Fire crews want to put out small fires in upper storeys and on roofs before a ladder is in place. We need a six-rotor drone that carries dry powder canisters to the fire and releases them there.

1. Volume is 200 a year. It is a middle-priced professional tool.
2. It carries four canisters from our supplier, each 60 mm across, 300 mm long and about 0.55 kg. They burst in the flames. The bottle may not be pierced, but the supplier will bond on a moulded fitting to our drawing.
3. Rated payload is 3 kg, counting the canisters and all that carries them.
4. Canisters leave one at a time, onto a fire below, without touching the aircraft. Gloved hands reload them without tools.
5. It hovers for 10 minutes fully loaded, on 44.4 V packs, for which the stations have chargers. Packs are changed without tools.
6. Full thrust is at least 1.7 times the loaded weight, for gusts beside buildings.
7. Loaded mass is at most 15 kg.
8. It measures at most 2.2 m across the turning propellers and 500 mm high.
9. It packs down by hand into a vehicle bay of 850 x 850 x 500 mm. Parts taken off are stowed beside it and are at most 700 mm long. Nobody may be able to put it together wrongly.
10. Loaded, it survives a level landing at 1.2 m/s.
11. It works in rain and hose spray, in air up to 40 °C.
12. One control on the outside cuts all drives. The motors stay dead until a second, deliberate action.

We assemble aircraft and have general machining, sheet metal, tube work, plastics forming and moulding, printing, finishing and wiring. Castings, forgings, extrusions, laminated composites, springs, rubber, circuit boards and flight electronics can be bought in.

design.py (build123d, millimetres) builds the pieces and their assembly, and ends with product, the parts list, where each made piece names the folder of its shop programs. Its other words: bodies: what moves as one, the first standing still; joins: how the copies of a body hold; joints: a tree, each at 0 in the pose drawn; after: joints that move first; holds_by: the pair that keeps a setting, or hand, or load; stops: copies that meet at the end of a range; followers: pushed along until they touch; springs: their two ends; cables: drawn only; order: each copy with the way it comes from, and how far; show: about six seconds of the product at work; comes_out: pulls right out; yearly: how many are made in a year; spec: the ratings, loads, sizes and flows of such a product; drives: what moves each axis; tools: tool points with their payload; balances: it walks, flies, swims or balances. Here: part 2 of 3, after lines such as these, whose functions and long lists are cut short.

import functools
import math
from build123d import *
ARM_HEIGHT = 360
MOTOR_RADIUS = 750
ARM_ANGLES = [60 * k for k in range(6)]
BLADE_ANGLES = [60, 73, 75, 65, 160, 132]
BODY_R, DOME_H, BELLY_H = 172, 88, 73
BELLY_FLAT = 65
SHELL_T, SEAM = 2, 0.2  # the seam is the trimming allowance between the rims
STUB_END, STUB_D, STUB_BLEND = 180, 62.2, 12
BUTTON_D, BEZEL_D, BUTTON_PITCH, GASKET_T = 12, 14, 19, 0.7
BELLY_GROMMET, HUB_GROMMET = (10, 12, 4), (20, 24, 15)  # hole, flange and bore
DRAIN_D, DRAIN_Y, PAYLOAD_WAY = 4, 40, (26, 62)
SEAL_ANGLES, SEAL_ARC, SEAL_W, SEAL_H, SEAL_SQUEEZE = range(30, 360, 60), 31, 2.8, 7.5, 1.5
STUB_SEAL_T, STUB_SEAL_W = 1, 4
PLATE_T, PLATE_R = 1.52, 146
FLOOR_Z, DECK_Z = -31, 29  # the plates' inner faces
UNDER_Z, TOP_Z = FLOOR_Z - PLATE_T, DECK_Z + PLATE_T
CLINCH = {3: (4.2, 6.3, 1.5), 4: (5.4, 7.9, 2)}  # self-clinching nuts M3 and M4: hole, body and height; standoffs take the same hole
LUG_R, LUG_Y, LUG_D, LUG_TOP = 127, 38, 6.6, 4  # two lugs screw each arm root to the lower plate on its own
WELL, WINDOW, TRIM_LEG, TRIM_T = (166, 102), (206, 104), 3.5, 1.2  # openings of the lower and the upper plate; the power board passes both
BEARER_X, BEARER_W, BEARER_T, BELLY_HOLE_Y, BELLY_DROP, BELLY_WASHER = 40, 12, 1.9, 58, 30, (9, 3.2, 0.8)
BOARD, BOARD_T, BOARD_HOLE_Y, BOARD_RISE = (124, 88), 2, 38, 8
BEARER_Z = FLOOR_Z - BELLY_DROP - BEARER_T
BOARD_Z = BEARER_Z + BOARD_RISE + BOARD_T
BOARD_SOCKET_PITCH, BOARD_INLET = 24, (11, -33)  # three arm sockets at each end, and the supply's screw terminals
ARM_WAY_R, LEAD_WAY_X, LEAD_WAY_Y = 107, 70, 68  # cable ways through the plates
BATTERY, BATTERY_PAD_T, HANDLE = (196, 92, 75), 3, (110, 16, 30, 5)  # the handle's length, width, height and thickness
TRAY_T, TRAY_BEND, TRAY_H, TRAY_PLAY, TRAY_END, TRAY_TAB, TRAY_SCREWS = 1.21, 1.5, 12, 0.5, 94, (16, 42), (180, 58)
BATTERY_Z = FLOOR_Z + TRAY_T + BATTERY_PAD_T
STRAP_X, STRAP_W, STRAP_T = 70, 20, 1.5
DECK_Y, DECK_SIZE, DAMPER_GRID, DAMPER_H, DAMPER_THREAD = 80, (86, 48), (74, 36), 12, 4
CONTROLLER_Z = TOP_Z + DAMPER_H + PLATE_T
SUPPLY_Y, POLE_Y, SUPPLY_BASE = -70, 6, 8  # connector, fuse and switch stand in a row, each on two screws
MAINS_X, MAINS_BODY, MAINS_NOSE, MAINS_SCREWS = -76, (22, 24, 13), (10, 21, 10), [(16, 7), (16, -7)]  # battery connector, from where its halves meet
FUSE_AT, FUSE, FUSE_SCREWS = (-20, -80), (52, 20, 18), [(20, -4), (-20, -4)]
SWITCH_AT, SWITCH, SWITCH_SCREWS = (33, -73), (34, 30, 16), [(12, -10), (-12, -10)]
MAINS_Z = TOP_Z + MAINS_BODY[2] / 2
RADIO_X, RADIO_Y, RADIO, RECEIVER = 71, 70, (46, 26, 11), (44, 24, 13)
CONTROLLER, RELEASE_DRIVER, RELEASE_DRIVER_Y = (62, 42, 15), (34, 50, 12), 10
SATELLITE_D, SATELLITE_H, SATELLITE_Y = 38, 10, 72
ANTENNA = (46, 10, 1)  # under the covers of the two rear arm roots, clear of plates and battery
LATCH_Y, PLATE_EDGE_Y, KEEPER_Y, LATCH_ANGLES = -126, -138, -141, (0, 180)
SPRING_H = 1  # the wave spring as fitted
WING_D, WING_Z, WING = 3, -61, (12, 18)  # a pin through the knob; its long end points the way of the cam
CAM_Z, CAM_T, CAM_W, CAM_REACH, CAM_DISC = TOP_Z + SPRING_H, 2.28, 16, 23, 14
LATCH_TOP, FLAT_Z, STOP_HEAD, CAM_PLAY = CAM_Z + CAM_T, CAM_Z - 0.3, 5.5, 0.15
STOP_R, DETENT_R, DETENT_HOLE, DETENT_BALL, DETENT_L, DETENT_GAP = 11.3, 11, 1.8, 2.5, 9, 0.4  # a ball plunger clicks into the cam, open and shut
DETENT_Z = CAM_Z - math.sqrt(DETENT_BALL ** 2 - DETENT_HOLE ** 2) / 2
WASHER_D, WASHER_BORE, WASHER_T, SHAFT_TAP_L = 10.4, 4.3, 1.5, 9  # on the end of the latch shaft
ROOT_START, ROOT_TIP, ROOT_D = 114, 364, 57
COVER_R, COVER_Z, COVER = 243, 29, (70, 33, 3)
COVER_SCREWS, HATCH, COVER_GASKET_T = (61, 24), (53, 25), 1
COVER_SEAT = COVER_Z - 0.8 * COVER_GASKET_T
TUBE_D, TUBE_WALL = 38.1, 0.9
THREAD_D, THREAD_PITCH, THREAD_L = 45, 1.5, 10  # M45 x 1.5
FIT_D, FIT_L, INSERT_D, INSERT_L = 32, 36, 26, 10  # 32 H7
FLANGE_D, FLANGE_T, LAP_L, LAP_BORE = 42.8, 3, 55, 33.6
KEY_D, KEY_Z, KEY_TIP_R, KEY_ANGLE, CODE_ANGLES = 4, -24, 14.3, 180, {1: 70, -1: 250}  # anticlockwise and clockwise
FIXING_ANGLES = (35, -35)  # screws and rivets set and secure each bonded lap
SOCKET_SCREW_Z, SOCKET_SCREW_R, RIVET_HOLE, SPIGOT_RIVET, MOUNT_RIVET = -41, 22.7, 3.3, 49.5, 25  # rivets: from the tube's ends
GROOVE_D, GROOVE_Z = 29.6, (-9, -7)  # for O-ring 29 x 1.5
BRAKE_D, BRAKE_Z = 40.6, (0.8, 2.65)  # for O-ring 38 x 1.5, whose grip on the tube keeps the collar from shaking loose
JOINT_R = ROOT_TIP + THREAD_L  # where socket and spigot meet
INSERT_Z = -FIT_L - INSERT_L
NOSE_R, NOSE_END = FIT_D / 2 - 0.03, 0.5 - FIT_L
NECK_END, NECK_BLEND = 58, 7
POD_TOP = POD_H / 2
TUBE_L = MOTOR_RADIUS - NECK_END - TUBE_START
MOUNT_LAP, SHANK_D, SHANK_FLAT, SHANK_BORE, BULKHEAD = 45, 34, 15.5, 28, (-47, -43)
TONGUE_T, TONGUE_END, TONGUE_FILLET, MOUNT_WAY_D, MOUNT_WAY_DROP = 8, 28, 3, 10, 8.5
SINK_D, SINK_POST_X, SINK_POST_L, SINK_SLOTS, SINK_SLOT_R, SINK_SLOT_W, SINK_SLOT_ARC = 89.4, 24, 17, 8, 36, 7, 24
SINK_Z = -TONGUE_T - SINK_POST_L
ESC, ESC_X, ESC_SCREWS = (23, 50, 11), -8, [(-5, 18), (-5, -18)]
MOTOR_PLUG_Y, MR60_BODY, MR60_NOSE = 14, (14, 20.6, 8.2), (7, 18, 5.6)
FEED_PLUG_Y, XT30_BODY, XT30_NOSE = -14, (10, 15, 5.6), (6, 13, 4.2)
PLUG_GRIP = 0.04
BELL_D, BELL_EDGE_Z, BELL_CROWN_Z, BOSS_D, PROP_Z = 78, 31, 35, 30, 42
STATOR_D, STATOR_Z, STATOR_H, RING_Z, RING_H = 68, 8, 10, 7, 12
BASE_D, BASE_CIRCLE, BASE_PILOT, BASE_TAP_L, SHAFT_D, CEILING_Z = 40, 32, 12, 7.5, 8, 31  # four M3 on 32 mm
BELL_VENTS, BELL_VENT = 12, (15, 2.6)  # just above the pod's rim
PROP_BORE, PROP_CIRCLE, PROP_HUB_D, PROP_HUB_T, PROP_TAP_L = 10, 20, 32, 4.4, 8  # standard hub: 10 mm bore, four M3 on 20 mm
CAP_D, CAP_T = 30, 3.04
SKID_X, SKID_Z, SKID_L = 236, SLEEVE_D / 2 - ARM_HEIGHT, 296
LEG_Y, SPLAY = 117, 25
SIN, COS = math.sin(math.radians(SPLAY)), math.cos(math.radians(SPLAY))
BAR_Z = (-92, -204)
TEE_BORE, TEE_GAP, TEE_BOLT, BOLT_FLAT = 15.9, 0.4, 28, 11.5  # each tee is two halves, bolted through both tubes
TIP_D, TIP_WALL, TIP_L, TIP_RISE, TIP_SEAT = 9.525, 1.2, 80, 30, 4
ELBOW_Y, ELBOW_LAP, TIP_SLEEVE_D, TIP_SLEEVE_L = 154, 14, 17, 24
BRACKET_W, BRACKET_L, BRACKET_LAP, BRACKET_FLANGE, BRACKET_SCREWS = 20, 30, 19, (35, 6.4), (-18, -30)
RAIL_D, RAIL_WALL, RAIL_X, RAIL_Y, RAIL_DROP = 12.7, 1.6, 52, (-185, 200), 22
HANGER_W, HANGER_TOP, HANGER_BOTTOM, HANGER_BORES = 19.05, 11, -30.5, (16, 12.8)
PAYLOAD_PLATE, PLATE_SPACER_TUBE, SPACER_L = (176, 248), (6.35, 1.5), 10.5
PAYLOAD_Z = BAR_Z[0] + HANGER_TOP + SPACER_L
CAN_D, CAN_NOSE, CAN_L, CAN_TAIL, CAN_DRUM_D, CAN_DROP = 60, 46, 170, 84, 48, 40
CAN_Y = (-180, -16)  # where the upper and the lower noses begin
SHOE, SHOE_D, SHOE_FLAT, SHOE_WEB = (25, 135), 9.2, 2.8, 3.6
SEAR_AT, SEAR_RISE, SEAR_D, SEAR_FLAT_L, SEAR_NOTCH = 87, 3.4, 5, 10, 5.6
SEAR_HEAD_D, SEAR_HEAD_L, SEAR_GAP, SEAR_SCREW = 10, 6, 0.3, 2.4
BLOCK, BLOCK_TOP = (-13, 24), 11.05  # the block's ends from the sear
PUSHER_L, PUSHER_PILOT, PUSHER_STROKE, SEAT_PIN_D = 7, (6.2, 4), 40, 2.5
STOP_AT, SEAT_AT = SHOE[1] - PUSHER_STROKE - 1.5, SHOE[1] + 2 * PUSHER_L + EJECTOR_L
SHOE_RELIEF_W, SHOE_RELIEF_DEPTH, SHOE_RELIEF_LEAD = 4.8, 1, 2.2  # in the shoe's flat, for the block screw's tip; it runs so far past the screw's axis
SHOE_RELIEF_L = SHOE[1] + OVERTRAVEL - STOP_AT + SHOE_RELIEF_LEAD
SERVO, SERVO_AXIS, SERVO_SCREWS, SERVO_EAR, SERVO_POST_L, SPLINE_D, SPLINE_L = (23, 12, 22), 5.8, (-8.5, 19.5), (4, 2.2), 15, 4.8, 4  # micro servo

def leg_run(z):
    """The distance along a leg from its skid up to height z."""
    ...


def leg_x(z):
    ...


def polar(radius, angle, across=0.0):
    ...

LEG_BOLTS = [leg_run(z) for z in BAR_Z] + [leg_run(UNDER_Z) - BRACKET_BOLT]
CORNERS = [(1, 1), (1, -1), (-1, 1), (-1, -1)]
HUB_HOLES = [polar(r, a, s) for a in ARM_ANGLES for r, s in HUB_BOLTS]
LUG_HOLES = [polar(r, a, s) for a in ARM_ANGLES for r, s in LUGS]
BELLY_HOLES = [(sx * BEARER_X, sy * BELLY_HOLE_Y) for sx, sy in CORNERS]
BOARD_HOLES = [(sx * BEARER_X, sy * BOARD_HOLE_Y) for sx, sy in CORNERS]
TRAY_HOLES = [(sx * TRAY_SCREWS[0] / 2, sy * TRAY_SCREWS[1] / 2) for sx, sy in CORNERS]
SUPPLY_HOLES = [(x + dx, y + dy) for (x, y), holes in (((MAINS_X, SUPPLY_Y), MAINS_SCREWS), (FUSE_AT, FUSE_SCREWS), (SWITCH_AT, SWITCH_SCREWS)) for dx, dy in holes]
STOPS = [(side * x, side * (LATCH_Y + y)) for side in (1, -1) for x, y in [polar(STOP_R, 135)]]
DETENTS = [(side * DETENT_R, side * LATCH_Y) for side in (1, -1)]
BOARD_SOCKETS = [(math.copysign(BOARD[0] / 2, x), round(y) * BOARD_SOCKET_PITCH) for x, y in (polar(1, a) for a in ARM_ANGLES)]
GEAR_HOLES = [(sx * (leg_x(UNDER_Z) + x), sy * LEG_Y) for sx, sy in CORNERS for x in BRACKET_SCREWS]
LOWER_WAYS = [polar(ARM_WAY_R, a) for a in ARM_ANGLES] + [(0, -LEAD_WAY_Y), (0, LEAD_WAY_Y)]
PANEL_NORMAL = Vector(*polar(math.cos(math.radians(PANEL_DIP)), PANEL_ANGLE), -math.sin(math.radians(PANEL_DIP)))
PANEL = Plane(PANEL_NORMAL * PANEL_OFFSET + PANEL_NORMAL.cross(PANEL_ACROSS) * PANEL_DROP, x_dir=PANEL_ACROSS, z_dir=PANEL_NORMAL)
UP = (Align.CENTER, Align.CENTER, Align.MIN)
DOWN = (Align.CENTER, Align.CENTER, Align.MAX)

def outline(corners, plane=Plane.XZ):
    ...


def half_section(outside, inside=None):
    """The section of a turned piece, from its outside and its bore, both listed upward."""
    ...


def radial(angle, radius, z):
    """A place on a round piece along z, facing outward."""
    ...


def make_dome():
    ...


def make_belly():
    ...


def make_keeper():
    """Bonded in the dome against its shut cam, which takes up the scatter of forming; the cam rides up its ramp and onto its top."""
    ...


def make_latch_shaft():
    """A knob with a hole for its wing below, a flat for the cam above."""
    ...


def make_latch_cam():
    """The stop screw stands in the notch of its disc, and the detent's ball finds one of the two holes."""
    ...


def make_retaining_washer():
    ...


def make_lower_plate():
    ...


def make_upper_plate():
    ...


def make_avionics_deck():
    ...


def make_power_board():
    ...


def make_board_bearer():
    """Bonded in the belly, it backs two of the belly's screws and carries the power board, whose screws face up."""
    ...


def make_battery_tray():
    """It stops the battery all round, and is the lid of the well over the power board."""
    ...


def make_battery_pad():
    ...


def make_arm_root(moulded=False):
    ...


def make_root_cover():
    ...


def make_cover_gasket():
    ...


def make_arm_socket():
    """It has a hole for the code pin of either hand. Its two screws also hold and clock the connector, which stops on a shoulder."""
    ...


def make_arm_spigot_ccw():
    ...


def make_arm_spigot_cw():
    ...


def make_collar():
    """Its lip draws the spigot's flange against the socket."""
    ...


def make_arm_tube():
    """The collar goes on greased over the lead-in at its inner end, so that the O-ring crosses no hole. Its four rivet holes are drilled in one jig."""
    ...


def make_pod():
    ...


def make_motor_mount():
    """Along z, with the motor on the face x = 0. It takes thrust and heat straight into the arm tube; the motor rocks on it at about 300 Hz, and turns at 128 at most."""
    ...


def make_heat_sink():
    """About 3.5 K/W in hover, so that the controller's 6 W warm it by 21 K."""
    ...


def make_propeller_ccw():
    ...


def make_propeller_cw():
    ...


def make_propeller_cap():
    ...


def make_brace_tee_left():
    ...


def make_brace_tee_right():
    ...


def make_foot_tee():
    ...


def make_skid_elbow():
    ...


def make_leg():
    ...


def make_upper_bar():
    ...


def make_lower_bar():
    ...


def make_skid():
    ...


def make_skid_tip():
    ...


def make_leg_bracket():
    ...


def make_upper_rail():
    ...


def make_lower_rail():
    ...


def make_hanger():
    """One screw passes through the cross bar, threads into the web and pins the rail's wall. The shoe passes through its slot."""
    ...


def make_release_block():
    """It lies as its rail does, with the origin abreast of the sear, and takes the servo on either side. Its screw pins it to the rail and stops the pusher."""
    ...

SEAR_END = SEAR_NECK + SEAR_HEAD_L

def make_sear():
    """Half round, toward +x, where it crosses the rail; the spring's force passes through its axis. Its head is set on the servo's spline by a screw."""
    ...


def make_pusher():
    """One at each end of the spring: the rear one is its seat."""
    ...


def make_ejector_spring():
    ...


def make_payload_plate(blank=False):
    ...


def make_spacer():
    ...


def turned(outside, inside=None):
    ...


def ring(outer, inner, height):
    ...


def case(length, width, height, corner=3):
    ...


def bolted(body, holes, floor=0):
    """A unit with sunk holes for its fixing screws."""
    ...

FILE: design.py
def screw(kind, d, length):
    """A hexagon socket screw."""
    head, key = {("cap", 3): ([(2.75, 0), (2.75, 3, 0.25)], 2.5), ("button", 3): ([(2.85, 0), (2.85, 0.3), (2.4, 1), (1.3, 1.65)], 2),
                 ("button", 4): ([(3.8, 0), (3.8, 0.35), (3.2, 1.3), (1.7, 2.2)], 2.5), ("sunk", 3): ([(3.36, 0)], 2),
                 ("cap", 2): ([(1.9, 0), (1.9, 2, 0.2)], 1.5), ("set", 3): ([], 1.5)}[kind, d]
    with BuildPart() as part:
        revolve(half_section([(d / 2, -length, 0.3), (d / 2, -1.86 if kind == "sunk" else 0), *head]), axis=Axis.Z)
        with BuildSketch(Plane.XY.offset(head[-1][1] if head else 0)):
            RegularPolygon(key / 2, 6, major_radius=False)
        extrude(amount=-1.1, mode=Mode.SUBTRACT)
    return part.part


def nut(d, flats, height, crown=0):
    with BuildPart() as part:
        with BuildSketch():
            RegularPolygon(flats / 2, 6, major_radius=False)
        extrude(amount=height)
        if crown:
            Cylinder(flats / 2 - 0.15, height + crown, align=UP)
        Hole(d / 2)
    return part.part


def dowel(d, length):
    return turned([(d / 2, 0, 0.3), (d / 2, length, 0.3)])


def hex_post(d, flats, length, stud):
    """A spacer with a stud below and a tapped hole above."""
    with BuildPart() as part:
        with BuildSketch():
            RegularPolygon(flats / 2, 6, major_radius=False)
        extrude(amount=length)
        Cylinder(d / 2, stud, align=DOWN)
        with Locations((0, 0, length)):
            Hole(d / 2, 2.5 * d)
    return part.part


def make_blind_rivet():
    """As set, through the arm tube and a lap."""
    r, grip = RIVET_HOLE / 2, (TUBE_D - LAP_BORE) / 2 + 0.13
    return turned([(r, -grip - 4), (2.2, -grip - 1), (2.2, -grip), (r, -grip), (r, 0), (3.2, 0), (3.2, 0.3), (1.6, 1)])


def clinch_nut(d):
    hole, body, height = CLINCH[d]
    return turned([(hole / 2, -0.9), (hole / 2, 0), (body / 2, 0), (body / 2, height)], [(d / 2, -0.9), (d / 2, height)])


def grommet(hole, flange, bore, panel):
    r, lip = hole / 2, 1.5
    return turned([(flange / 2, -lip), (flange / 2, 0), (r, 0), (r, panel), (flange / 2, panel), (flange / 2, panel + lip)], [(bore / 2, -lip), (bore / 2, panel + lip)])


def make_damper():
    h, deep = DAMPER_H, DAMPER_THREAD
    return turned([(5, 0), (5, 1), (4, h / 2), (5, h - 1), (5, h)], [(1.5, 0), (1.5, deep), (0, deep), (0, h - deep), (1.5, h - deep), (1.5, h)])


def make_push_button():
    r = BUTTON_D / 2
    return turned([(r - 1.5, -20), (r - 1.5, -10), (r, -10), (r, 0), (BEZEL_D / 2, 0), (BEZEL_D / 2, 1.5, 0.6), (4.5, 1.5), (4.5, 3, 0.4)])


def make_status_lamp():
    return turned([(BUTTON_D / 2, -12), (BUTTON_D / 2, 0), (BEZEL_D / 2, 0), (BEZEL_D / 2, 1.2), (5.5, 3.4), (2.5, 4.6)])


def make_satellite_receiver():
    return turned([(SATELLITE_D / 2, 0), (SATELLITE_D / 2, SATELLITE_H, 2)])


def make_detent():
    return turned([(2, -DETENT_L, 0.3), (2, 0, 0.3)], [(0, -DETENT_L), (0, -3), (DETENT_BALL / 2 + 0.05, -3), (DETENT_BALL / 2 + 0.05, 0)])


def make_detent_ball():
    with BuildPart() as part:
        Sphere(DETENT_BALL / 2)
    return part.part


def make_edge_trim():
    """A rubber channel on the edge of the battery's window."""
    with BuildPart() as part:
        with BuildSketch(Plane.XY.offset(-1)):
            RectangleRounded(*(v + 2 * TRIM_LEG for v in WINDOW), 8 + TRIM_LEG)
            RectangleRounded(*(v - 2 * TRIM_T for v in WINDOW), 8 - TRIM_T, mode=Mode.SUBTRACT)
        extrude(amount=PLATE_T + 2)
        with BuildSketch():
            Circle(PLATE_R)
            RectangleRounded(*WINDOW, 8, mode=Mode.SUBTRACT)
        extrude(amount=PLATE_T, mode=Mode.SUBTRACT)
    return part.part


def o_ring(bore, cord):
    with BuildPart() as part:
        Torus((bore + cord) / 2, cord / 2)
    return part.part


def make_rim_seal():
    """Stuck inside the belly's rim between two arms; the dome rides down its slope and squeezes its bulb. It turns spray; the hull isn't watertight."""
    wall, back = BODY_R - SHELL_T, BODY_R - SHELL_T - SEAL_W
    with BuildPart() as part:
        section = [(back, -5), (wall - 0.45, -5), (wall, 0), (wall + SEAL_SQUEEZE, 0.5), (wall + SEAL_SQUEEZE - 0.3, 5.5), (back + 1.5, SEAL_H), (back, SEAL_H)]
        revolve(outline(section, Plane.XZ.rotated((0, 0, -SEAL_ARC / 2))), axis=Axis.Z, revolution_arc=SEAL_ARC)
    return part.part


def make_stator():
    """The motor's fixed part: base with pilot, bearing column, and 24 wound teeth."""
    with BuildPart() as part:
        revolve(half_section([(BASE_PILOT / 2, -2, 0.5), (BASE_PILOT / 2, 0), (BASE_D / 2, 0, 0.5), (BASE_D / 2, STATOR_Z), (10, STATOR_Z), (10, CEILING_Z - 1)],
                             [(SHAFT_D / 2 + 0.05, -2), (SHAFT_D / 2 + 0.05, CEILING_Z - 1)]), axis=Axis.Z)
        with BuildSketch(Plane.XY.offset(STATOR_Z)):
            Circle(STATOR_D / 2)
            Circle(STATOR_D / 2 - 1.5, mode=Mode.SUBTRACT)
            with PolarLocations(STATOR_D / 2, 24, start_angle=7.5):
                Rectangle(5, 1.8, mode=Mode.SUBTRACT)
            Circle(23)
            with PolarLocations(28, 24):
                Rectangle(11, 2.6)
            Circle(SHAFT_D, mode=Mode.SUBTRACT)
        extrude(amount=STATOR_H)
        with BuildSketch(Plane.XY.offset(STATOR_Z - 3)):
            with PolarLocations(27.8, 24):
                Rectangle(8.4, 5.2)
        extrude(amount=STATOR_H + 6)
        with PolarLocations(BASE_CIRCLE / 2, 4, start_angle=45):
            Cylinder(1.5, BASE_TAP_L, align=UP, mode=Mode.SUBTRACT)
    return part.part


def make_motor_bell():
    """The motor's turning part, with shaft and 28 magnets. It draws air up through the pod and the windings, and throws it out over the pod's rim."""
    r, pilot, top = BELL_D / 2, PROP_BORE / 2 - 0.025, PROP_Z + 6
    with BuildPart() as part:
        revolve(outline([(0, 0), (SHAFT_D / 2, 0), (SHAFT_D / 2, CEILING_Z), (20, CEILING_Z), (r - 2.4, BELL_EDGE_Z - 1.4), (r - 2.4, RING_Z), (r, RING_Z, 0.2), (r, BELL_EDGE_Z, 0.5),
                         (BOSS_D / 2, BELL_CROWN_Z), (BOSS_D / 2, PROP_Z, 0.5), (pilot, PROP_Z), (pilot, top, 0.5), (0, top)]), axis=Axis.Z)
        with BuildSketch(Plane.XY.offset(RING_Z)):
            with PolarLocations(STATOR_D / 2 + 1.8, 28):
                Rectangle(2.8, 6.2)
        extrude(amount=RING_H)
        with Locations((0, 0, POD_TOP)), PolarLocations(r, BELL_VENTS):
            Box(8, *BELL_VENT, align=UP, mode=Mode.SUBTRACT)
        with Locations((0, 0, PROP_Z)), PolarLocations(PROP_CIRCLE / 2, 4, start_angle=45):
            Hole(1.5, PROP_TAP_L)
    return part.part


def make_speed_controller():
    """Its aluminium base is tapped; the sockets for the motor and for the arm's lead face +x."""
    with BuildPart() as part:
        add(case(*ESC, 1.5))
        for y, (deep, wide, high) in ((MOTOR_PLUG_Y, MR60_NOSE), (FEED_PLUG_Y, XT30_NOSE)):
            with Locations((ESC[0] / 2 - deep / 2, y, ESC[2] / 2)):
                Box(deep, wide - PLUG_GRIP, high - PLUG_GRIP, mode=Mode.SUBTRACT)
        with Locations(ESC_SCREWS):
            Cylinder(1.5, 6, align=UP, mode=Mode.SUBTRACT)
    return part.part


def connector(pins):
    """One half of the connector in an arm coupling: two power contacts and two for the signal. The plug has a rib, the socket two holes for screw tips."""
    with BuildPart() as part:
        revolve(half_section([(INSERT_D / 2 - 0.05, 0, 0.4), (INSERT_D / 2 - 0.05, INSERT_L, 0.4)]), axis=Axis.Z)
        for x, y, d in ((2, 5, 3.5), (2, -5, 3.5), (-6, 2.5, 1.5), (-6, -2.5, 1.5)):
            with Locations((x, y, 0 if pins else INSERT_L)):
                if pins:
                    add(turned([(d / 2, -6, 0.4), (d / 2, 0)]))
                else:
                    CounterSinkHole(d / 2 + 0.05, d / 2 + 0.55, 6, counter_sink_angle=60)
        if pins:
            with Locations(Rot(0, 0, KEY_ANGLE) * Pos(INSERT_D / 2, 0, 0)):
                Box(2, KEY_D, INSERT_L - 1, align=UP)
        else:
            with Locations([radial(a, INSERT_D / 2, SOCKET_SCREW_Z - INSERT_Z) for a in FIXING_ANGLES]):
                Hole(1.53, 3)
    return part.part


def flat_connector(body, nose, plug):
    """The plug's body lies toward -x of the face where the halves meet, the socket's toward +x."""
    along = (Align.MIN, Align.CENTER, Align.CENTER)
    with BuildPart() as part:
        with Locations((-body[0] if plug else 0, 0, 0)):
            Box(*body, align=along)
        Box(*(v if plug else v + 0.1 for v in nose), align=along, mode=Mode.ADD if plug else Mode.SUBTRACT)
    return part.part


def make_battery():
    """A cased pack with a carrying handle, under which four fingers pass."""
    length, width, height, thick = HANDLE
    with BuildPart() as part:
        add(case(*BATTERY, 5))
        with BuildSketch(Plane.XZ * Pos(0, BATTERY[2])):
            RectangleRounded(length, 2 * height, 14)
            RectangleRounded(length - 2 * thick, 2 * (height - thick), 14 - thick, mode=Mode.SUBTRACT)
        extrude(amount=width / 2, both=True)
    return part.part


def strap(flap):
    """Its middle is stuck under the tray and its ends stand up beside the battery; the flap closes over the top."""
    height, wide = BATTERY_Z - FLOOR_Z + BATTERY[2], BATTERY[1] / 2 + TRAY_PLAY + TRAY_T
    inside = [(wide, 0), (wide, TRAY_H), (BATTERY[1] / 2, height)]
    outside = [(wide + STRAP_T, -STRAP_T, 1), (wide + STRAP_T, TRAY_H), (BATTERY[1] / 2 + STRAP_T, height + STRAP_T, 1)]
    with BuildPart() as part:
        for half, mode in ((outside, Mode.ADD), (inside, Mode.SUBTRACT)):
            extrude(outline(half + [(-y, *rest) for y, *rest in half[::-1]], Plane.YZ), amount=STRAP_W / 2, both=True, mode=mode)
        split(bisect_by=Plane.XY.offset(height), keep=Keep.TOP if flap else Keep.BOTTOM)
    return part.part


def make_servo():
    """Its output points to -z from the origin, and its long side lies along x."""
    (length, width, height), (drop, thick), top = SERVO, SERVO_EAR, HANGER_W / 2 + SERVO_POST_L - SERVO_EAR[0] - SEAR_END - SEAR_GAP
    with BuildPart() as part:
        Cylinder(SERVO_AXIS - 0.2, top, align=UP)
        with Locations((length / 2 - SERVO_AXIS, 0, top)):
            add(case(length, width, height, 1))
        with Locations((sum(SERVO_SCREWS) / 2, 0, top + drop)):
            Box(SERVO_SCREWS[1] - SERVO_SCREWS[0] + 4.6, width - 0.4, thick, align=UP)
        with Locations([(x, 0, 0) for x in SERVO_SCREWS]):
            Hole(1.1)
        Cylinder(SPLINE_D / 2 + 0.05, SPLINE_L, align=UP, mode=Mode.SUBTRACT)
    return part.part


def make_canister_bottle():
    return turned([(CAN_D / 2, 0), (CAN_D / 2, CAN_L, 3)])


def make_canister_shoe():
    """The canister's maker bonds it along the bottle, which stays unpierced; its bead runs in the rail, toward +x."""
    with BuildPart() as part:
        with Locations((CAN_DROP, 0, 0)):
            add(turned([(SHOE_D / 2, SHOE[0], 0.8), (SHOE_D / 2, SHOE[1], 0.8)]))
        split(bisect_by=Plane.YZ.offset(CAN_DROP + SHOE_FLAT), keep=Keep.BOTTOM)
        with BuildSketch(Plane.YZ.offset(CAN_D / 2)):
            with Locations((0, sum(SHOE) / 2)):
                SlotOverall(SHOE[1] - SHOE[0], SHOE_WEB, rotation=90)
        extrude(amount=CAN_DROP - CAN_D / 2 - SHOE_FLAT)
        with BuildSketch(Plane.XY.offset(SHOE[0])):
            with Locations((CAN_D / 2, 0)):
                Rectangle(2, 12)
            Circle(CAN_D / 2, mode=Mode.SUBTRACT)
        extrude(amount=SHOE[1] - SHOE[0])
        with Locations(Plane.XZ * Pos(CAN_DROP + SEAR_RISE, SEAR_AT - 0.1)):
            Hole(SEAR_D / 2 + 0.08)
        with BuildSketch(Plane.YZ.offset(CAN_DROP + SHOE_FLAT)):  # the relief is open to the rear, and ends short of the flank that the sear holds
            with Locations((0, SHOE[1])):
                SlotOverall(2 * SHOE_RELIEF_L, SHOE_RELIEF_W, rotation=90)
        extrude(amount=-SHOE_RELIEF_DEPTH, mode=Mode.SUBTRACT)
    return part.part


def make_canister_nose():
    return turned([(1.5, -CAN_NOSE), (2.8, 1.5 - CAN_NOSE), (CAN_D / 2, -3), (CAN_D / 2, 0)])


def make_canister_tail():
    """The tail cone with its fins and their ring."""
    end = CAN_L + CAN_TAIL
    with BuildPart() as part:
        revolve(half_section([(CAN_D / 2 - 3, CAN_L), (12, CAN_L + 30), (9, end)]), axis=Axis.Z)
        with BuildSketch(Plane.XY.offset(end)):
            Circle(CAN_DRUM_D / 2)
            Circle(CAN_DRUM_D / 2 - 1.5, mode=Mode.SUBTRACT)
            with PolarLocations(CAN_DRUM_D / 4 + 3.5, 4, start_angle=45):
                Rectangle(CAN_DRUM_D / 2 - 8.5, 1.5)
        extrude(amount=-40)
    return part.part


# ================================================================ places

HUB = Pos(0, 0, ARM_HEIGHT)
FLIP, OUTWARD = Rot(180, 0, 0), Rot(0, 90, 0)
ALONG_Y = Plane((0, 0, 0), x_dir=(0, 0, 1), z_dir=(0, 1, 0)).location  # z to +y, x up
ARMS = [HUB * Rot(0, 0, angle) for angle in ARM_ANGLES]
JOINTS = [arm * Pos(JOINT_R, 0, 0) * OUTWARD for arm in ARMS]
PODS = [arm * Pos(MOTOR_RADIUS, 0, 0) for arm in ARMS]
ROTORS = [pod * Rot(0, 0, blade_angle - angle) for pod, blade_angle, angle in zip(PODS, BLADE_ANGLES, ARM_ANGLES)]
MOUNTS = [pod * OUTWARD for pod in PODS]
COVERS = [arm * Pos(COVER_R, 0, COVER_Z) for arm in ARMS]
CONTROLLERS = [pod * Pos(ESC_X, 0, SINK_Z) for pod in PODS]
KEYS = [joint * radial(a, KEY_TIP_R, KEY_Z) for k, joint in enumerate(JOINTS) for a in (KEY_ANGLE, CODE_ANGLES[(-1) ** k])]
SOCKET_SCREWS = [joint * radial(a, SOCKET_SCREW_R, SOCKET_SCREW_Z) for joint in JOINTS for a in FIXING_ANGLES]
RIVETS = [joint * radial(a, TUBE_D / 2, FLANGE_T + z) for joint in JOINTS for z in (SPIGOT_RIVET, TUBE_L - MOUNT_RIVET) for a in FIXING_ANGLES]
SIDES = [HUB * Rot(0, 0, 90 - 90 * sx) * Pos(0, sx * sy * LEG_Y, 0) for sx, sy in CORNERS]  # x outward, in the plane of a leg
LEGS = [side * Pos(SKID_X, 0, SKID_Z) * Rot(0, -SPLAY, 0) for side in SIDES]
FEET = [leg * Plane((0, 0, 0), x_dir=(0, 0, -1), z_dir=(0, 1, 0)).location for leg in LEGS]
ELBOWS = [HUB * Pos(sx * SKID_X, sy * ELBOW_Y, SKID_Z) * Rot(0, 0, 90 * sy) for sx, sy in CORNERS]
BRACES = [leg * Pos(0, 0, leg_run(z)) for z in BAR_Z for leg in LEGS]
HEADS_OUT = [Rot(-90 * sx * sy, 0, 0) for sx, sy in CORNERS]
CROSS_BOLTS = [  # through the legs at braces and feet, through the bars and the skids, and last through the brackets
    *[leg * Pos(0, 0, run) * head for run in LEG_BOLTS[:2] for leg, head in zip(LEGS, HEADS_OUT)], *[leg * Pos(0, 0, TEE_BOLT) * OUTWARD for leg in LEGS],
    *[brace * Pos(-TEE_BOLT * COS, 0, TEE_BOLT * SIN) * head for brace, head in zip(BRACES, 2 * HEADS_OUT)], *[leg * OUTWARD for leg in LEGS],
    *[leg * Pos(0, 0, LEG_BOLTS[2]) * head for leg, head in zip(LEGS, HEADS_OUT)]]
TEE_BOLTS = 24
BOLT_SEATS = [BOLT_FLAT] * TEE_BOLTS + [BRACKET_W / 2] * 4
HANGERS = [HUB * Pos(sx * RAIL_X, sy * LEG_Y, z) for z in BAR_Z for sx, sy in CORNERS]
STATIONS = [(sx, y, z - RAIL_DROP) for y, z in zip(CAN_Y, BAR_Z) for sx in (1, -1)]
CANISTERS = [HUB * Pos(sx * RAIL_X, y, z - CAN_DROP) * ALONG_Y for sx, y, z in STATIONS]
RAILS = [HUB * Pos(sx * RAIL_X, 0, z) * ALONG_Y for sx, y, z in STATIONS]
LAUNCHERS = [HUB * Pos(sx * RAIL_X, y, z) * ALONG_Y for sx, y, z in STATIONS]  # on each rail's axis, abreast of where the nose begins
SEARS = [HUB * Plane((sx * RAIL_X, y + SEAR_AT, z + SEAR_RISE), x_dir=(0, 1, 0), z_dir=(-sx, 0, 0)).location for sx, y, z in STATIONS]  # z inboard, x to the rear
BUTTONS = [HUB * PANEL.location * Pos(x, 0, 0) for x in (BUTTON_PITCH, -BUTTON_PITCH, 0)]
DAMPERS = [HUB * Pos(sx * DAMPER_GRID[0] / 2, DECK_Y + sy * DAMPER_GRID[1] / 2, TOP_Z) for sx, sy in CORNERS]
LATCHES = [HUB * Rot(0, 0, a) * Pos(0, LATCH_Y, 0) * Rot(0, 0, 90) for a in LATCH_ANGLES]  # they stand open; a quarter turn brings each cam over its keeper


def square(circle, z):
    """Four places on a bolt circle."""
    return [Pos(*polar(circle / 2, 45 + 90 * k), z) for k in range(4)]


def copies(piece, places):
    return [place * piece for place in places]


def on_hub(points, z, turn=Pos()):
    return [HUB * Pos(x, y, z) * turn for x, y in points]


if __name__ == "__main__":
    clinch_m3, clinch_m4, button_m3x6, button_m3x8 = clinch_nut(3), clinch_nut(4), screw("button", 3, 6), screw("button", 3, 8)
    button_m3x28, cap_m3x14, cap_m3x40, push_button = screw("button", 3, 28), screw("cap", 3, 14), screw("cap", 3, 40), make_push_button()
    mains = HUB * Pos(MAINS_X, SUPPLY_Y, MAINS_Z)
    assembly = Compound(children=[
        HUB * Pos(0, 0, UNDER_Z) * make_lower_plate(),  # Lower plate-1
        HUB * Pos(0, 0, DECK_Z) * make_upper_plate(),  # Upper plate-1
        HUB * make_belly(),  # Belly-1
        HUB * make_dome(),  # Dome-1
        *copies(make_rim_seal(), [HUB * Rot(0, 0, a) for a in SEAL_ANGLES]),  # Rim seal
        *copies(clinch_m3, on_hub(HUB_HOLES + LUG_HOLES + TRAY_HOLES, UNDER_Z, FLIP)),  # Hub nut
        *copies(clinch_m4, on_hub(GEAR_HOLES, FLOOR_Z)),  # Bracket nut
        *copies(grommet(*HUB_GROMMET, PLATE_T), on_hub(LOWER_WAYS, UNDER_Z) + on_hub([(LEAD_WAY_X, SUPPLY_Y)], DECK_Z)),  # Hub grommet
        *copies(screw("cap", 3, 65), on_hub(HUB_HOLES, TOP_Z)),  # Hub bolt
        *copies(cap_m3x40, on_hub(LUG_HOLES, LUG_TOP)),  # Lug bolt
        *copies(ring(CLINCH[3][0], 3, BELLY_DROP), on_hub(BELLY_HOLES, FLOOR_Z, FLIP)),  # Belly standoff
        *copies(ring(*BELLY_WASHER), on_hub(BELLY_HOLES, -BELLY_FLAT, FLIP)),  # Belly washer
        *copies(screw("button", 3, 10), on_hub(BELLY_HOLES, -BELLY_FLAT - BELLY_WASHER[2], FLIP)),  # Belly screw

        *copies(make_board_bearer(), on_hub([(BEARER_X, 0), (-BEARER_X, 0)], BEARER_Z)),  # Board bearer
        *copies(ring(CLINCH[3][0], 3, BOARD_RISE), on_hub(BOARD_HOLES, BEARER_Z)),  # Board standoff
        HUB * Pos(0, 0, BOARD_Z - BOARD_T) * make_power_board(),  # Power board-1
        *copies(button_m3x8, on_hub(BOARD_HOLES, BOARD_Z)),  # Board screw
        HUB * Pos(*PAYLOAD_WAY, -BELLY_FLAT) * grommet(*BELLY_GROMMET, SHELL_T),  # Belly grommet-1
        *copies(ring(BEZEL_D, BUTTON_D, GASKET_T + 0.1), BUTTONS),  # Panel gasket
        BUTTONS[0] * Pos(0, 0, GASKET_T) * push_button,  # Power button-1
        BUTTONS[1] * Pos(0, 0, GASKET_T) * push_button,  # Safety button-1
        BUTTONS[2] * Pos(0, 0, GASKET_T) * make_status_lamp(),  # Status lamp-1
        *copies(nut(BUTTON_D, 14, 2), [place * Pos(0, 0, -SHELL_T) * FLIP for place in BUTTONS]),  # Panel nut
        *copies(make_keeper(), [HUB * Rot(0, 0, a) for a in LATCH_ANGLES]),  # Keeper
        *copies(make_latch_shaft(), LATCHES),  # Latch shaft
        *copies(dowel(WING_D, sum(WING)), [latch * Pos(0, WING[0], WING_Z) * Rot(90, 0, 0) for latch in LATCHES]),  # Latch wing
        *copies(ring(12, 8.2, SPRING_H + 0.2), [latch * Pos(0, 0, TOP_Z) for latch in LATCHES]),  # Wave spring
        *copies(make_latch_cam(), [latch * Pos(0, 0, CAM_Z) for latch in LATCHES]),  # Latch cam
        *copies(make_retaining_washer(), [latch * Pos(0, 0, LATCH_TOP) for latch in LATCHES]),  # Retaining washer
        *copies(screw("button", 4, 8), [latch * Pos(0, 0, LATCH_TOP + WASHER_T) for latch in LATCHES]),  # Latch screw
        *copies(clinch_m3, on_hub(STOPS, DECK_Z, FLIP)),  # Stop nut
        *copies(screw("cap", 3, 4), on_hub(STOPS, TOP_Z)),  # Stop screw
        *copies(clinch_m4, on_hub(DETENTS, DECK_Z, FLIP)),  # Detent nut
        *copies(make_detent(), on_hub(DETENTS, CAM_Z - DETENT_GAP)),  # Detent
        *copies(make_detent_ball(), on_hub(DETENTS, DETENT_Z)),  # Detent ball
        HUB * Pos(0, 0, DECK_Z) * make_edge_trim(),  # Edge trim-1
        HUB * Pos(0, 0, FLOOR_Z) * make_battery_tray(),  # Battery tray-1
        *copies(button_m3x6, on_hub(TRAY_HOLES, FLOOR_Z + TRAY_T)),  # Tray screw
        HUB * Pos(0, 0, FLOOR_Z + TRAY_T) * make_battery_pad(),  # Battery pad-1
        HUB * Pos(0, 0, BATTERY_Z) * make_battery(),  # Battery-1
        *copies(strap(False), on_hub([(STRAP_X, 0), (-STRAP_X, 0)], FLOOR_Z)),  # Battery strap
        *copies(strap(True), on_hub([(STRAP_X, 0), (-STRAP_X, 0)], FLOOR_Z)),  # Strap flap
        HUB * Pos(*SWITCH_AT, TOP_Z) * bolted(case(*SWITCH), SWITCH_SCREWS),  # Main switch-1
        HUB * Pos(*FUSE_AT, TOP_Z) * bolted(case(*FUSE), FUSE_SCREWS),  # Main fuse-1
        mains * bolted(flat_connector(MAINS_BODY, MAINS_NOSE, False), MAINS_SCREWS, TOP_Z - MAINS_Z),  # Supply socket-1
        mains * flat_connector(MAINS_BODY, MAINS_NOSE, True),  # Battery plug-1
        *copies(clinch_m3, on_hub(SUPPLY_HOLES, DECK_Z, FLIP)),  # Supply nut
        *copies(screw("cap", 3, 12), on_hub(SUPPLY_HOLES, TOP_Z + SUPPLY_BASE)),  # Supply screw
        *copies(make_damper(), DAMPERS),  # Damper
        *copies(screw("button", 3, 5), [place * Pos(0, 0, -PLATE_T) * FLIP for place in DAMPERS] + [place * Pos(0, 0, DAMPER_H + PLATE_T) for place in DAMPERS]),  # Damper screw
        HUB * Pos(0, DECK_Y, TOP_Z + DAMPER_H) * make_avionics_deck(),  # Avionics deck-1
        HUB * Pos(0, DECK_Y, CONTROLLER_Z) * case(*CONTROLLER, 4),  # Flight controller-1
        HUB * Pos(0, SATELLITE_Y, CONTROLLER_Z + CONTROLLER[2]) * make_satellite_receiver(),  # Satellite receiver-1
        HUB * Pos(RADIO_X, RADIO_Y, TOP_Z) * case(*RADIO),  # Telemetry radio-1
        HUB * Pos(-RADIO_X, RADIO_Y, TOP_Z) * case(*RECEIVER),  # Control receiver-1
        *copies(make_arm_root(), ARMS),  # Arm root
        *copies(ring(ROOT_D + 2 * STUB_SEAL_T, ROOT_D, STUB_SEAL_W), [arm * Pos(STUB_END - STUB_SEAL_W, 0, 0) * OUTWARD for arm in ARMS]),  # Stub seal
        *copies(make_cover_gasket(), [arm * Pos(COVER_R, 0, COVER_SEAT) for arm in ARMS]),  # Cover gasket
        *copies(make_root_cover(), COVERS),  # Root cover
        *copies(screw("sunk", 3, 10), [cover * Pos(sx * COVER_SCREWS[0] / 2, sy * COVER_SCREWS[1] / 2, COVER[2]) for cover in COVERS for sx, sy in CORNERS]),  # Cover screw
        *copies(case(*ANTENNA, 1), [cover * FLIP for cover in COVERS[1:3]]),  # Antenna
        *copies(make_arm_socket(), JOINTS),  # Arm socket
        *copies(dowel(KEY_D, KEY_D), KEYS),  # Key pin
        *copies(screw("sunk", 3, 12), SOCKET_SCREWS),  # Socket screw
        *copies(connector(False), [joint * Pos(0, 0, INSERT_Z) for joint in JOINTS]),  # Coupling socket
        *copies(make_arm_spigot_ccw(), JOINTS[::2]),  # Arm spigot CCW
        *copies(make_arm_spigot_cw(), JOINTS[1::2]),  # Arm spigot CW
        *copies(connector(True), [joint * Pos(0, 0, NOSE_END) for joint in JOINTS]),  # Coupling plug
        *copies(o_ring(29, 1.5), [joint * Pos(0, 0, sum(GROOVE_Z) / 2) for joint in JOINTS]),  # Spigot O-ring
        *copies(make_collar(), [joint * Pos(0, 0, FLANGE_T) for joint in JOINTS]),  # Collar
        *copies(o_ring(38, 1.5), [joint * Pos(0, 0, FLANGE_T + sum(BRAKE_Z) / 2) for joint in JOINTS]),  # Collar O-ring
        *copies(make_arm_tube(), [joint * Pos(0, 0, FLANGE_T) for joint in JOINTS]),  # Arm tube
        *copies(make_blind_rivet(), RIVETS),  # Arm rivet
        *copies(make_motor_mount(), MOUNTS),  # Motor mount
        *copies(make_pod(), PODS),  # Pod
        *copies(make_stator(), PODS),  # Stator
        *copies(make_motor_bell(), ROTORS),  # Motor bell
        *copies(cap_m3x14, [pod * at * FLIP for pod in PODS for at in square(BASE_CIRCLE, -TONGUE_T)]),  # Motor screw
        *copies(hex_post(3, 5.5, SINK_POST_L, 6), [pod * Pos(side * SINK_POST_X, 0, -TONGUE_T) * FLIP for pod in PODS for side in (1, -1)]),  # Sink post
        *copies(make_heat_sink(), [pod * Pos(0, 0, SINK_Z - PLATE_T) for pod in PODS]),  # Heat sink
        *copies(button_m3x8, [pod * Pos(side * SINK_POST_X, 0, SINK_Z - PLATE_T) * FLIP for pod in PODS for side in (1, -1)]),  # Sink screw
        *copies(make_speed_controller(), CONTROLLERS),  # Speed controller
        *copies(button_m3x6, [place * Pos(x, y, -PLATE_T) * FLIP for place in CONTROLLERS for x, y in ESC_SCREWS]),  # Controller screw
        *copies(flat_connector(MR60_BODY, MR60_NOSE, True), [place * Pos(ESC[0] / 2, MOTOR_PLUG_Y, ESC[2] / 2) * Rot(0, 0, 180) for place in CONTROLLERS]),  # Motor plug
        *copies(flat_connector(XT30_BODY, XT30_NOSE, True), [place * Pos(ESC[0] / 2, FEED_PLUG_Y, ESC[2] / 2) * Rot(0, 0, 180) for place in CONTROLLERS]),  # Feed plug
        *copies(make_propeller_cw(), [rotor * Pos(0, 0, PROP_Z) for rotor in ROTORS[1::2]]),  # Propeller CW
        *copies(make_propeller_ccw(), [rotor * Pos(0, 0, PROP_Z) for rotor in ROTORS[::2]]),  # Propeller CCW
        *copies(make_propeller_cap(), [rotor * Pos(0, 0, PROP_Z + PROP_HUB_T) for rotor in ROTORS]),  # Propeller cap
        *copies(cap_m3x14, [rotor * at for rotor in ROTORS for at in square(PROP_CIRCLE, PROP_Z + PROP_HUB_T + CAP_T)]),  # Propeller screw
        *copies(make_leg_bracket(), [side * Pos(leg_x(UNDER_Z), 0, UNDER_Z) for side in SIDES]),  # Leg bracket
        *copies(screw("button", 4, 10), on_hub(GEAR_HOLES, UNDER_Z - BRACKET_FLANGE[1], FLIP)),  # Bracket screw
        *copies(make_leg(), LEGS),  # Leg
        *copies(make_brace_tee_left(), BRACES),  # Brace tee left
        *copies(make_brace_tee_right(), BRACES),  # Brace tee right
        *copies(make_foot_tee(), [foot * turn for foot in FEET for turn in (Pos(), FLIP)]),  # Foot tee
        *copies(button_m3x28, [place * Pos(0, 0, BOLT_FLAT) for place in CROSS_BOLTS[:TEE_BOLTS]]),  # Cross bolt
        *copies(screw("button", 3, 25), [place * Pos(0, 0, BRACKET_W / 2) for place in CROSS_BOLTS[TEE_BOLTS:]]),  # Bracket bolt
        *copies(nut(3, 5.5, 2.4, 1.6), [place * Pos(0, 0, -seat) * FLIP for place, seat in zip(CROSS_BOLTS, BOLT_SEATS)]),  # Cross nut
        *copies(make_upper_bar(), [HUB * Pos(0, sy * LEG_Y, BAR_Z[0]) * OUTWARD for sy in (1, -1)]),  # Upper bar
        *copies(make_lower_bar(), [HUB * Pos(0, sy * LEG_Y, BAR_Z[1]) * OUTWARD for sy in (1, -1)]),  # Lower bar
        *copies(make_skid(), [foot * Pos(0, 0, -LEG_Y) for foot in FEET[::3]]),  # Skid
        *copies(make_skid_elbow(), ELBOWS),  # Skid elbow
        *copies(make_skid_tip(), [elbow * Rot(0, 90 - TIP_RISE, 0) * Pos(0, 0, TIP_SEAT) for elbow in ELBOWS]),  # Skid tip
        *copies(make_hanger(), HANGERS),  # Hanger
        *copies(make_spacer(), [place * Pos(0, 0, HANGER_TOP) for place in HANGERS[:4]]),  # Spacer
        HUB * Pos(0, 0, PAYLOAD_Z) * make_payload_plate(),  # Payload plate-1
        HUB * Pos(0, RELEASE_DRIVER_Y, PAYLOAD_Z) * FLIP * case(*RELEASE_DRIVER),  # Release driver-1
        *copies(cap_m3x40, [place * Pos(0, 0, HANGER_TOP + SPACER_L + PLATE_T) for place in HANGERS[:4]]),  # Upper hanger screw
        *copies(button_m3x28, [place * Pos(0, 0, HANGER_TOP) for place in HANGERS[4:]]),  # Lower hanger screw
        *copies(make_upper_rail(), RAILS[:2]),  # Upper rail
        *copies(make_lower_rail(), RAILS[2:]),  # Lower rail
        *copies(make_release_block(), [place * Pos(0, 0, SEAR_AT) for place in LAUNCHERS]),  # Release block
        *copies(screw("cap", 3, 8), [place * radial(0, BLOCK_TOP, STOP_AT) for place in LAUNCHERS]),  # Block screw
        *copies(make_pusher(), [place * end for place in LAUNCHERS for end in (Pos(0, 0, SHOE[1]), Pos(0, 0, SEAT_AT) * FLIP)]),  # Pusher
        *copies(make_ejector_spring(), [place * Pos(0, 0, SHOE[1] + PUSHER_L) for place in LAUNCHERS]),  # Ejector spring
        *copies(dowel(SEAT_PIN_D, 12), [place * Pos(0, 6, SEAT_AT + SEAT_PIN_D / 2) * Rot(90, 0, 0) for place in LAUNCHERS]),  # Seat pin
        *copies(make_sear(), SEARS),  # Sear
        *copies(screw("set", 3, 3), [sear * radial(0, SPLINE_D / 2 + 3, SEAR_END - SEAR_SCREW) for sear in SEARS]),  # Sear screw
        *copies(make_servo(), [sear * Pos(0, 0, SEAR_END + SEAR_GAP) for sear in SEARS]),  # Servo
        *copies(dowel(SPLINE_D, 2 * SPLINE_L), [sear * Pos(0, 0, SEAR_END + SEAR_GAP - SPLINE_L) for sear in SEARS]),  # Servo output
        *copies(hex_post(2, 3.5, SERVO_POST_L, 3), [sear * Pos(x, 0, HANGER_W / 2) for sear in SEARS for x in SERVO_SCREWS]),  # Servo post
        *copies(screw("cap", 2, 6), [sear * Pos(x, 0, HANGER_W / 2 + SERVO_POST_L + SERVO_EAR[1]) for sear in SEARS for x in SERVO_SCREWS]),  # Servo screw
        *copies(make_canister_bottle(), CANISTERS),  # Canister bottle
        *copies(make_canister_nose(), CANISTERS),  # Canister nose
        *copies(make_canister_tail(), CANISTERS),  # Canister tail
        *copies(make_canister_shoe(), CANISTERS),  # Canister shoe
    ])


# ================================================================ product

RED, BLACK, YELLOW = "#c8101e paint", "#18181a plastic", "#e0b020 plastic"
BLACK_ANODISED, ALUMINIUM, NYLON = "black anodised", "aluminium 6061-T6", "PA6-GF30"
FOUR, SIX = range(1, 5), range(1, 7)


def made(name, material, finish, **more):
    return {name: {"folder": name.lower().replace(" ", "_"), "material": material, "finish": finish, **more}}


def unit(name, grams, finish, material="ABS", **more):
    return {"bought": name, "grams": grams, "finish": finish, "material": material, **more}


def black(name):
    return {"bought": name, "finish": "blackened steel"}


def thread(male, d, pitch, start, end):
    return {"male": male, "d": d, "pitch": pitch, "from": list(start), "to": list(end)}


def some(name, count, group=1):
    """The names of that many copies of a piece; group 2 gives the next so many."""
    return [f"{name}-{(group - 1) * count + k + 1}" for k in range(count)]


def at(place, x=0, y=0, z=0):
    return [round(v, 3) for v in (place * Pos(x, y, z)).position]


def way(place, x=0, y=0, z=0):
    return [round(v, 5) for v in ((place * Pos(x, y, z)).position - place.position).normalized()]


def put(names, direction=None, travel=20, **more):
    step = {"put": [names] if isinstance(names, str) else names, **more}
    return {**step, "from": list(direction), "travel": travel} if direction else step


def group(name, *steps):
    return {"group": name, "steps": list(steps)}


def tapped_holes(d, pitch, points, start, end):
    return [thread(False, d, pitch, (x, y, start), (x, y, end)) for x, y in points]


def post(d, pitch, length, stud, grams):
    return unit(f"hexagon spacer M{d} x {length}, male and female", grams, "nickel", "brass C360",
                threads=[thread(True, d, pitch, (0, 0, 0), (0, 0, -stud)), thread(False, d, pitch, (0, 0, length), (0, 0, length - 2.5 * d))])


def cable(d, colour, body, place, *stops):
    """Each stop is a point and a heading in the frame of place, or in a frame of its own."""
    return {"d": d, "finish": f"{colour} rubber", "through": [[body, at(own[0] if own else place, *point), way(own[0] if own else place, *heading)] for point, heading, *own in stops]}


def handed(name, k):
    """The copy on arm k of a piece that has two hands."""
    return f"{name} CCW-{(k + 1) // 2}" if k % 2 else f"{name} CW-{k // 2}"


def rail_of(n):
    return f"Upper rail-{n}" if n <= 2 else f"Lower rail-{n - 2}"


def canister_parts(n):
    return [f"Canister {part}-{n}" for part in ("shoe", "bottle", "nose", "tail")]


X, Y, Z, BACK_X, BACK_Y, BACK_Z = (1, 0, 0), (0, 1, 0), (0, 0, 1), (-1, 0, 0), (0, -1, 0), (0, 0, -1)
RADIAL = {k: way(arm, 1) for k, arm in zip(SIX, ARMS)}
INWARD = {k: way(arm, -1) for k, arm in zip(SIX, ARMS)}
DOWN_LEG = [way(leg, z=-1) for leg in LEGS]
ARM_TRAVEL, LID_LIFT = FIT_L + 6, 90
COLLAR_TRAVEL = 360 * ARM_TRAVEL / THREAD_PITCH  # it leaves its thread after six and a half turns and is then slid, not turned, along the tube
CAN_TRAVEL = {n: y + SHOE[1] - RAIL_Y[0] for n, (_, y, _) in zip(FOUR, STATIONS)}
MOTOR = "brushless outrunner motor 6810 24N28P, balanced, 210 rpm/V, 44.4 V 620 W"
CONNECTOR = "round connector 26 mm with floating contacts, two of 40 A and two for the signal"
MAINS = "anti-spark battery connector with screw flange, two poles, 150 A"
CANISTER = "ABC dry powder extinguishing canister 60 x 300, which bursts in the flames"
SERVO_UNIT = "waterproof micro servo with metal gears, 6 V, 0.3 N m, 1 A at stall"
PLUNGER = "ball plunger M4 x 9, 8 to 14 N"
STRAP = "hook-and-loop battery strap 20 x 400"


def u_turn(x, start, end):
    """The stops of a half circle beyond x, between two points (y, z)."""
    (y0, z0), (y1, z1) = start, end
    return [((x, y0, z0), X), ((x + math.dist(start, end) / 2, (y0 + y1) / 2, (z0 + z1) / 2), (0, y1 - y0, z1 - z0)), ((x, y1, z1), BACK_X)]


def arm_cables(k):
    """Supply and signal from the board through the coupling to the speed controller, and from there the three phases; both have slack to lower the pod's floor."""
    arm, pod, (x, y), level = ARMS[k - 1], PODS[k - 1], BOARD_SOCKETS[k - 1], SINK_Z + ESC[2] / 2
    out, face, leads = math.copysign(1, x), ESC_X + ESC[0] / 2, []
    for d, colour, s, contact, lane in ((3, "black", 1, -2, -10.2), (3, "red", -1, -2, -10.2), (1.8, "white", 0, 6, -12.4)):
        socket = y + 2.5 * s * out if s else y - BOARD_SOCKET_PITCH / 2
        bend = [((out * (BOARD[0] / 2 + 20 - 3 * s * out * math.copysign(1, y)), 2.2 * y, BOARD_Z + 4 + 3 * (s == 0)), (0, y, 0), HUB)] if y else []
        leads += [
            cable(d, colour, "frame", arm, ((x, socket, BOARD_Z + 2.5), (out, 0, 0), HUB), *bend, ((ARM_WAY_R, 4 * s, UNDER_Z), Z),
                  ((ARM_WAY_R + 18, 4 * s, -14), X), ((COVER_R, 5 * s, contact - 4), X), ((JOINT_R + INSERT_Z, 5 * s, contact), X)),
            cable(d, colour, f"arm {k}", pod, ((JOINT_R + NOSE_END + INSERT_L, 5 * s, contact), X, arm), ((-NECK_END - MOUNT_LAP, 2.6 * s, lane + 2), X), ((BULKHEAD[1], 2.6 * s, lane), X),
                  ((-29 + 2 * s, -15, lane - 1), (0.35, -1, 0)), *u_turn(face + XT30_BODY[0], (-35 + 2 * s, -4), (FEED_PLUG_Y - 4 * s, level)))]
    for colour, s in (("yellow", 1), ("blue", 0), ("black", -1)):
        leads.append(cable(2.3, colour, f"arm {k}", pod, ((*polar(27.8, 127 + 7 * s), STATOR_Z - 3), BACK_Z), ((0, 31 + 2.6 * s, -5), X),
                           *u_turn(face + MR60_BODY[0], (32 + 2.6 * s, -5), (MOTOR_PLUG_Y - 5 * s, level))))
    return leads


def supply_cables():
    """The 8 AWG pair: battery, plug, fuse, switch, and down through both plates to the screw terminals of the power board."""
    y, plug, socket, level = SUPPLY_Y, MAINS_X - MAINS_BODY[0], MAINS_X + MAINS_BODY[0], MAINS_Z + 3
    inlet, outlet = (SWITCH_AT[0] + side * SWITCH[0] / 2 for side in (-1, 1))
    runs = [("red", -1, socket, FUSE_AT[0] - FUSE[0] / 2), ("red", -1, FUSE_AT[0] + FUSE[0] / 2, inlet), ("black", 1, socket, inlet)]
    leads = [cable(5.5, colour, "frame", HUB, ((start, y + POLE_Y * side, MAINS_Z), X), ((end, y + POLE_Y * side, MAINS_Z), X)) for colour, side, start, end in runs]
    for colour, side in (("red", -1), ("black", 1)):
        turn, lane = 27 - POLE_Y * side, -side * BOARD_INLET[0]
        leads += [
            cable(5.5, colour, "frame", HUB, ((-BATTERY[0] / 2, y + 27 + turn, level), BACK_X), ((plug - turn, y + 27, level), BACK_Y), ((plug, y + POLE_Y * side, MAINS_Z), X)),
            cable(5.5, colour, "frame", HUB, ((outlet, y + POLE_Y * side, TOP_Z + 13), X), ((LEAD_WAY_X, y + 3 * side, DECK_Z), (0.25, 0, -1)), ((LEAD_WAY_X / 2, y - 6 + 4 * side, -4), (-1, 0, -0.3)),
                  ((-3.5 * side, -LEAD_WAY_Y, UNDER_Z), (0, 0.6, -0.8)), ((lane, BOARD_INLET[1], BOARD_Z + 3), (0, 1, -0.1)))]
    return leads

def signal_cables():
    (switch_x, y), base, inward, edge = SWITCH_AT, CONTROLLER_Z, tuple(-PANEL_NORMAL), BOARD[1] / 2
    flank, top = CONTROLLER[0] / 2, CONTROLLER_Z + CONTROLLER[2]
    driver_front, driver_back = (RELEASE_DRIVER_Y + side * RELEASE_DRIVER[1] / 2 for side in (-1, 1))
    back = lambda across, depth: tuple(PANEL.from_local_coords((across, 0, GASKET_T - depth)))
    rise = lambda at_y, z: (((-29, at_y, z), X), ((-15, at_y, DECK_Z + 2), Z), ((-15, at_y, base), Z))
    leads = [
        cable(4, "grey", "frame", HUB, ((0, edge, BOARD_Z + 2.5), Y), ((0, LEAD_WAY_Y, FLOOR_Z), Z), ((0, DECK_Y, base), Z)),
        *[cable(2.5, "grey", "frame", HUB, ((side * 56, RADIO_Y + 4, TOP_Z + height), (-0.3 * side, 0, 1)), ((side * flank, RADIO_Y + 4, base + 8), (-side, 0, 0))) for side, height in ((1, RADIO[2]), (-1, RECEIVER[2]))],
        *[cable(2.5, "black", "frame", HUB, ((side * (RADIO_X - size[0] / 2), DECK_Y - 2, TOP_Z + 6), (-side, 0, 0)), ((side * 23, DECK_Y + 8, DECK_Z), (0, 0.3, -1)),
                ((ROOT_START, 0, 14), X, arm), ((COVER_R - 40, 0, 18), X, arm), ((COVER_R - 12, 0, COVER_Z - ANTENNA[2]), (1, 0, 0.6), arm)) for side, size, arm in ((1, RADIO, ARMS[1]), (-1, RECEIVER, ARMS[2]))],
        cable(2.5, "grey", "frame", HUB, ((SATELLITE_D / 2, SATELLITE_Y, top + 5), X), ((flank + 14, DECK_Y + 2, top - 1), (0, 1, -0.6)), ((flank, DECK_Y + 12, base + 8), BACK_X)),
        cable(2.5, "grey", "frame", HUB, (back(-BUTTON_PITCH, 20), inward), ((-70, 74, 10), X), *rise(DECK_Y + 6, 12)),
        *[cable(1.4, colour, "frame", HUB, (back(-2 * s, 12), inward), ((-70, 66 + s, 4), X), *rise(DECK_Y - 1 + s, 12)) for colour, s in (("red", 1), ("black", -1))],
        cable(2.5, "red", "frame", HUB, (back(BUTTON_PITCH, 20), inward), ((-106, 26, 10), BACK_Y), ((-106, -32, 12), BACK_Y), ((-78, y + 10, 13), X), ((switch_x - 12, y + 3, 18), X), ((switch_x, y + 3, TOP_Z), Z)),
        cable(2.5, "grey", "frame", HUB, ((switch_x, y - 3, TOP_Z), BACK_Z), ((switch_x - 12, y - 3, 18), BACK_X), ((-78, y + 10, 18), BACK_X), ((-106, -32, 18), Y), ((-106, 30, 18), Y),
              ((-74, 66, 18), (1, 0.3, 0)), *rise(DECK_Y - 7, 18)),
        cable(3, "black", "frame", HUB, ((PAYLOAD_WAY[0], edge, BOARD_Z + 2.5), Y), ((*PAYLOAD_WAY, SHELL_T - BELLY_FLAT), BACK_Z), ((*PAYLOAD_WAY, PAYLOAD_Z + 2), BACK_Z),
              ((12, driver_back, PAYLOAD_Z - 10), (0, -1, 0.1)))]
    for sear, (side, nose, z) in zip(SEARS, STATIONS):
        heel = SEAR_END + SERVO[2]
        if nose == CAN_Y[0]:
            stops = [((side * 12, driver_front, PAYLOAD_Z - 6), BACK_Y), ((SERVO[0] - SERVO_AXIS, 0, heel), BACK_X, sear)]
        else:
            stops = [((side * 5, driver_back - 6, PAYLOAD_Z - RELEASE_DRIVER[2]), BACK_Z), ((side * 7, driver_back + 8, z + 30), BACK_Z), ((-SERVO_AXIS, 0, heel), X, sear)]
        leads.append(cable(2, "black", "frame", HUB, *stops))
    return leads


def each(name, places, count, k, travel=20):
    """Steps for copies that each come along their own axis."""
    return [put(copy, way(place, z=1), travel) for copy, place in zip(some(name, count, k), places[(k - 1) * count:])]


def root_steps(k):
    antenna = [put(f"Antenna-{k - 1}", BACK_Z)] if k in (2, 3) else []
    return [group(f"socket {k}", put(f"Arm socket-{k}"), put(f"Coupling socket-{k}", RADIAL[k], 55), *each("Key pin", KEYS, 2, k)),
            group(f"cover {k}", put(f"Root cover-{k}"), put(f"Cover gasket-{k}", BACK_Z), *antenna),
            group(f"root {k}", put(f"Arm root-{k}"), put(f"@socket {k}", RADIAL[k], 45), *each("Socket screw", SOCKET_SCREWS, 2, k), put(f"Stub seal-{k}", in_place="wound"),
                  put(f"@cover {k}", Z), put(some("Cover screw", 4, k), Z)),
            put(f"@root {k}", Z, 70), put(some("Lug bolt", 2, k), Z, 45)]


def arm_steps(k):
    # The two plugs are on the leads of arm and motor, and are pushed in while the floor hangs below the pod
    return [group(f"spigot {k}", put(handed("Arm spigot", k)), put(f"Spigot O-ring-{k}", INWARD[k], 35), put(f"Coupling plug-{k}", INWARD[k])),
            group(f"collar {k}", put(f"Collar-{k}"), put(f"Collar O-ring-{k}", RADIAL[k])),
            group(f"floor {k}", put(f"Heat sink-{k}"), put(f"Speed controller-{k}", Z), put(some("Controller screw", 2, k), BACK_Z), put([f"Motor plug-{k}", f"Feed plug-{k}"], RADIAL[k], 10)),
            group(f"arm {k}", put(f"Arm tube-{k}"), put(f"@collar {k}", INWARD[k]), put(f"@spigot {k}", INWARD[k], 75), put(f"Motor mount-{k}", RADIAL[k], 50), *each("Arm rivet", RIVETS, 4, k),
                  put(f"Pod-{k}", RADIAL[k], 90), put([f"Stator-{k}", f"Motor bell-{k}"], Z, 35), put(some("Motor screw", 4, k), BACK_Z), put(some("Sink post", 2, k), BACK_Z, 30),
                  put(f"@floor {k}", BACK_Z), put(some("Sink screw", 2, k), BACK_Z)),
            put(f"@arm {k}", RADIAL[k], 50), put(handed("Propeller", k), Z), put(f"Propeller cap-{k}", Z), put(some("Propeller screw", 4, k), Z)]


def rail_steps(n):
    """Each rail is built with a canister on it. In the field the servo opens the sear, the next one is pushed home from the front, and the sear shuts."""
    inboard, (rear, front), (pusher, seat) = way(SEARS[n - 1], z=1), some("Hanger", 2, n), some("Pusher", 2, n)
    return [group(f"servo {n}", put([f"Servo-{n}", f"Servo output-{n}"]), put(f"Sear-{n}", way(SEARS[n - 1], z=-1), 8), put(f"Sear screw-{n}", Y, 8)),
            group(f"rail {n}", put(rail_of(n)), put(f"Release block-{n}", BACK_Y, 290), put(f"Block screw-{n}", Z), put(pusher, Y, 250), put(f"Ejector spring-{n}", Y, 250), put(seat, Y, 190),
                  put(f"Seat pin-{n}", inboard), put(rear, Y, 100), put(front, BACK_Y, 90), put(canister_parts(n), BACK_Y, CAN_TRAVEL[n] + 130),
                  put(some("Servo post", 2, n), inboard), put(f"@servo {n}", inboard, 30), put(some("Servo screw", 2, n), inboard))]
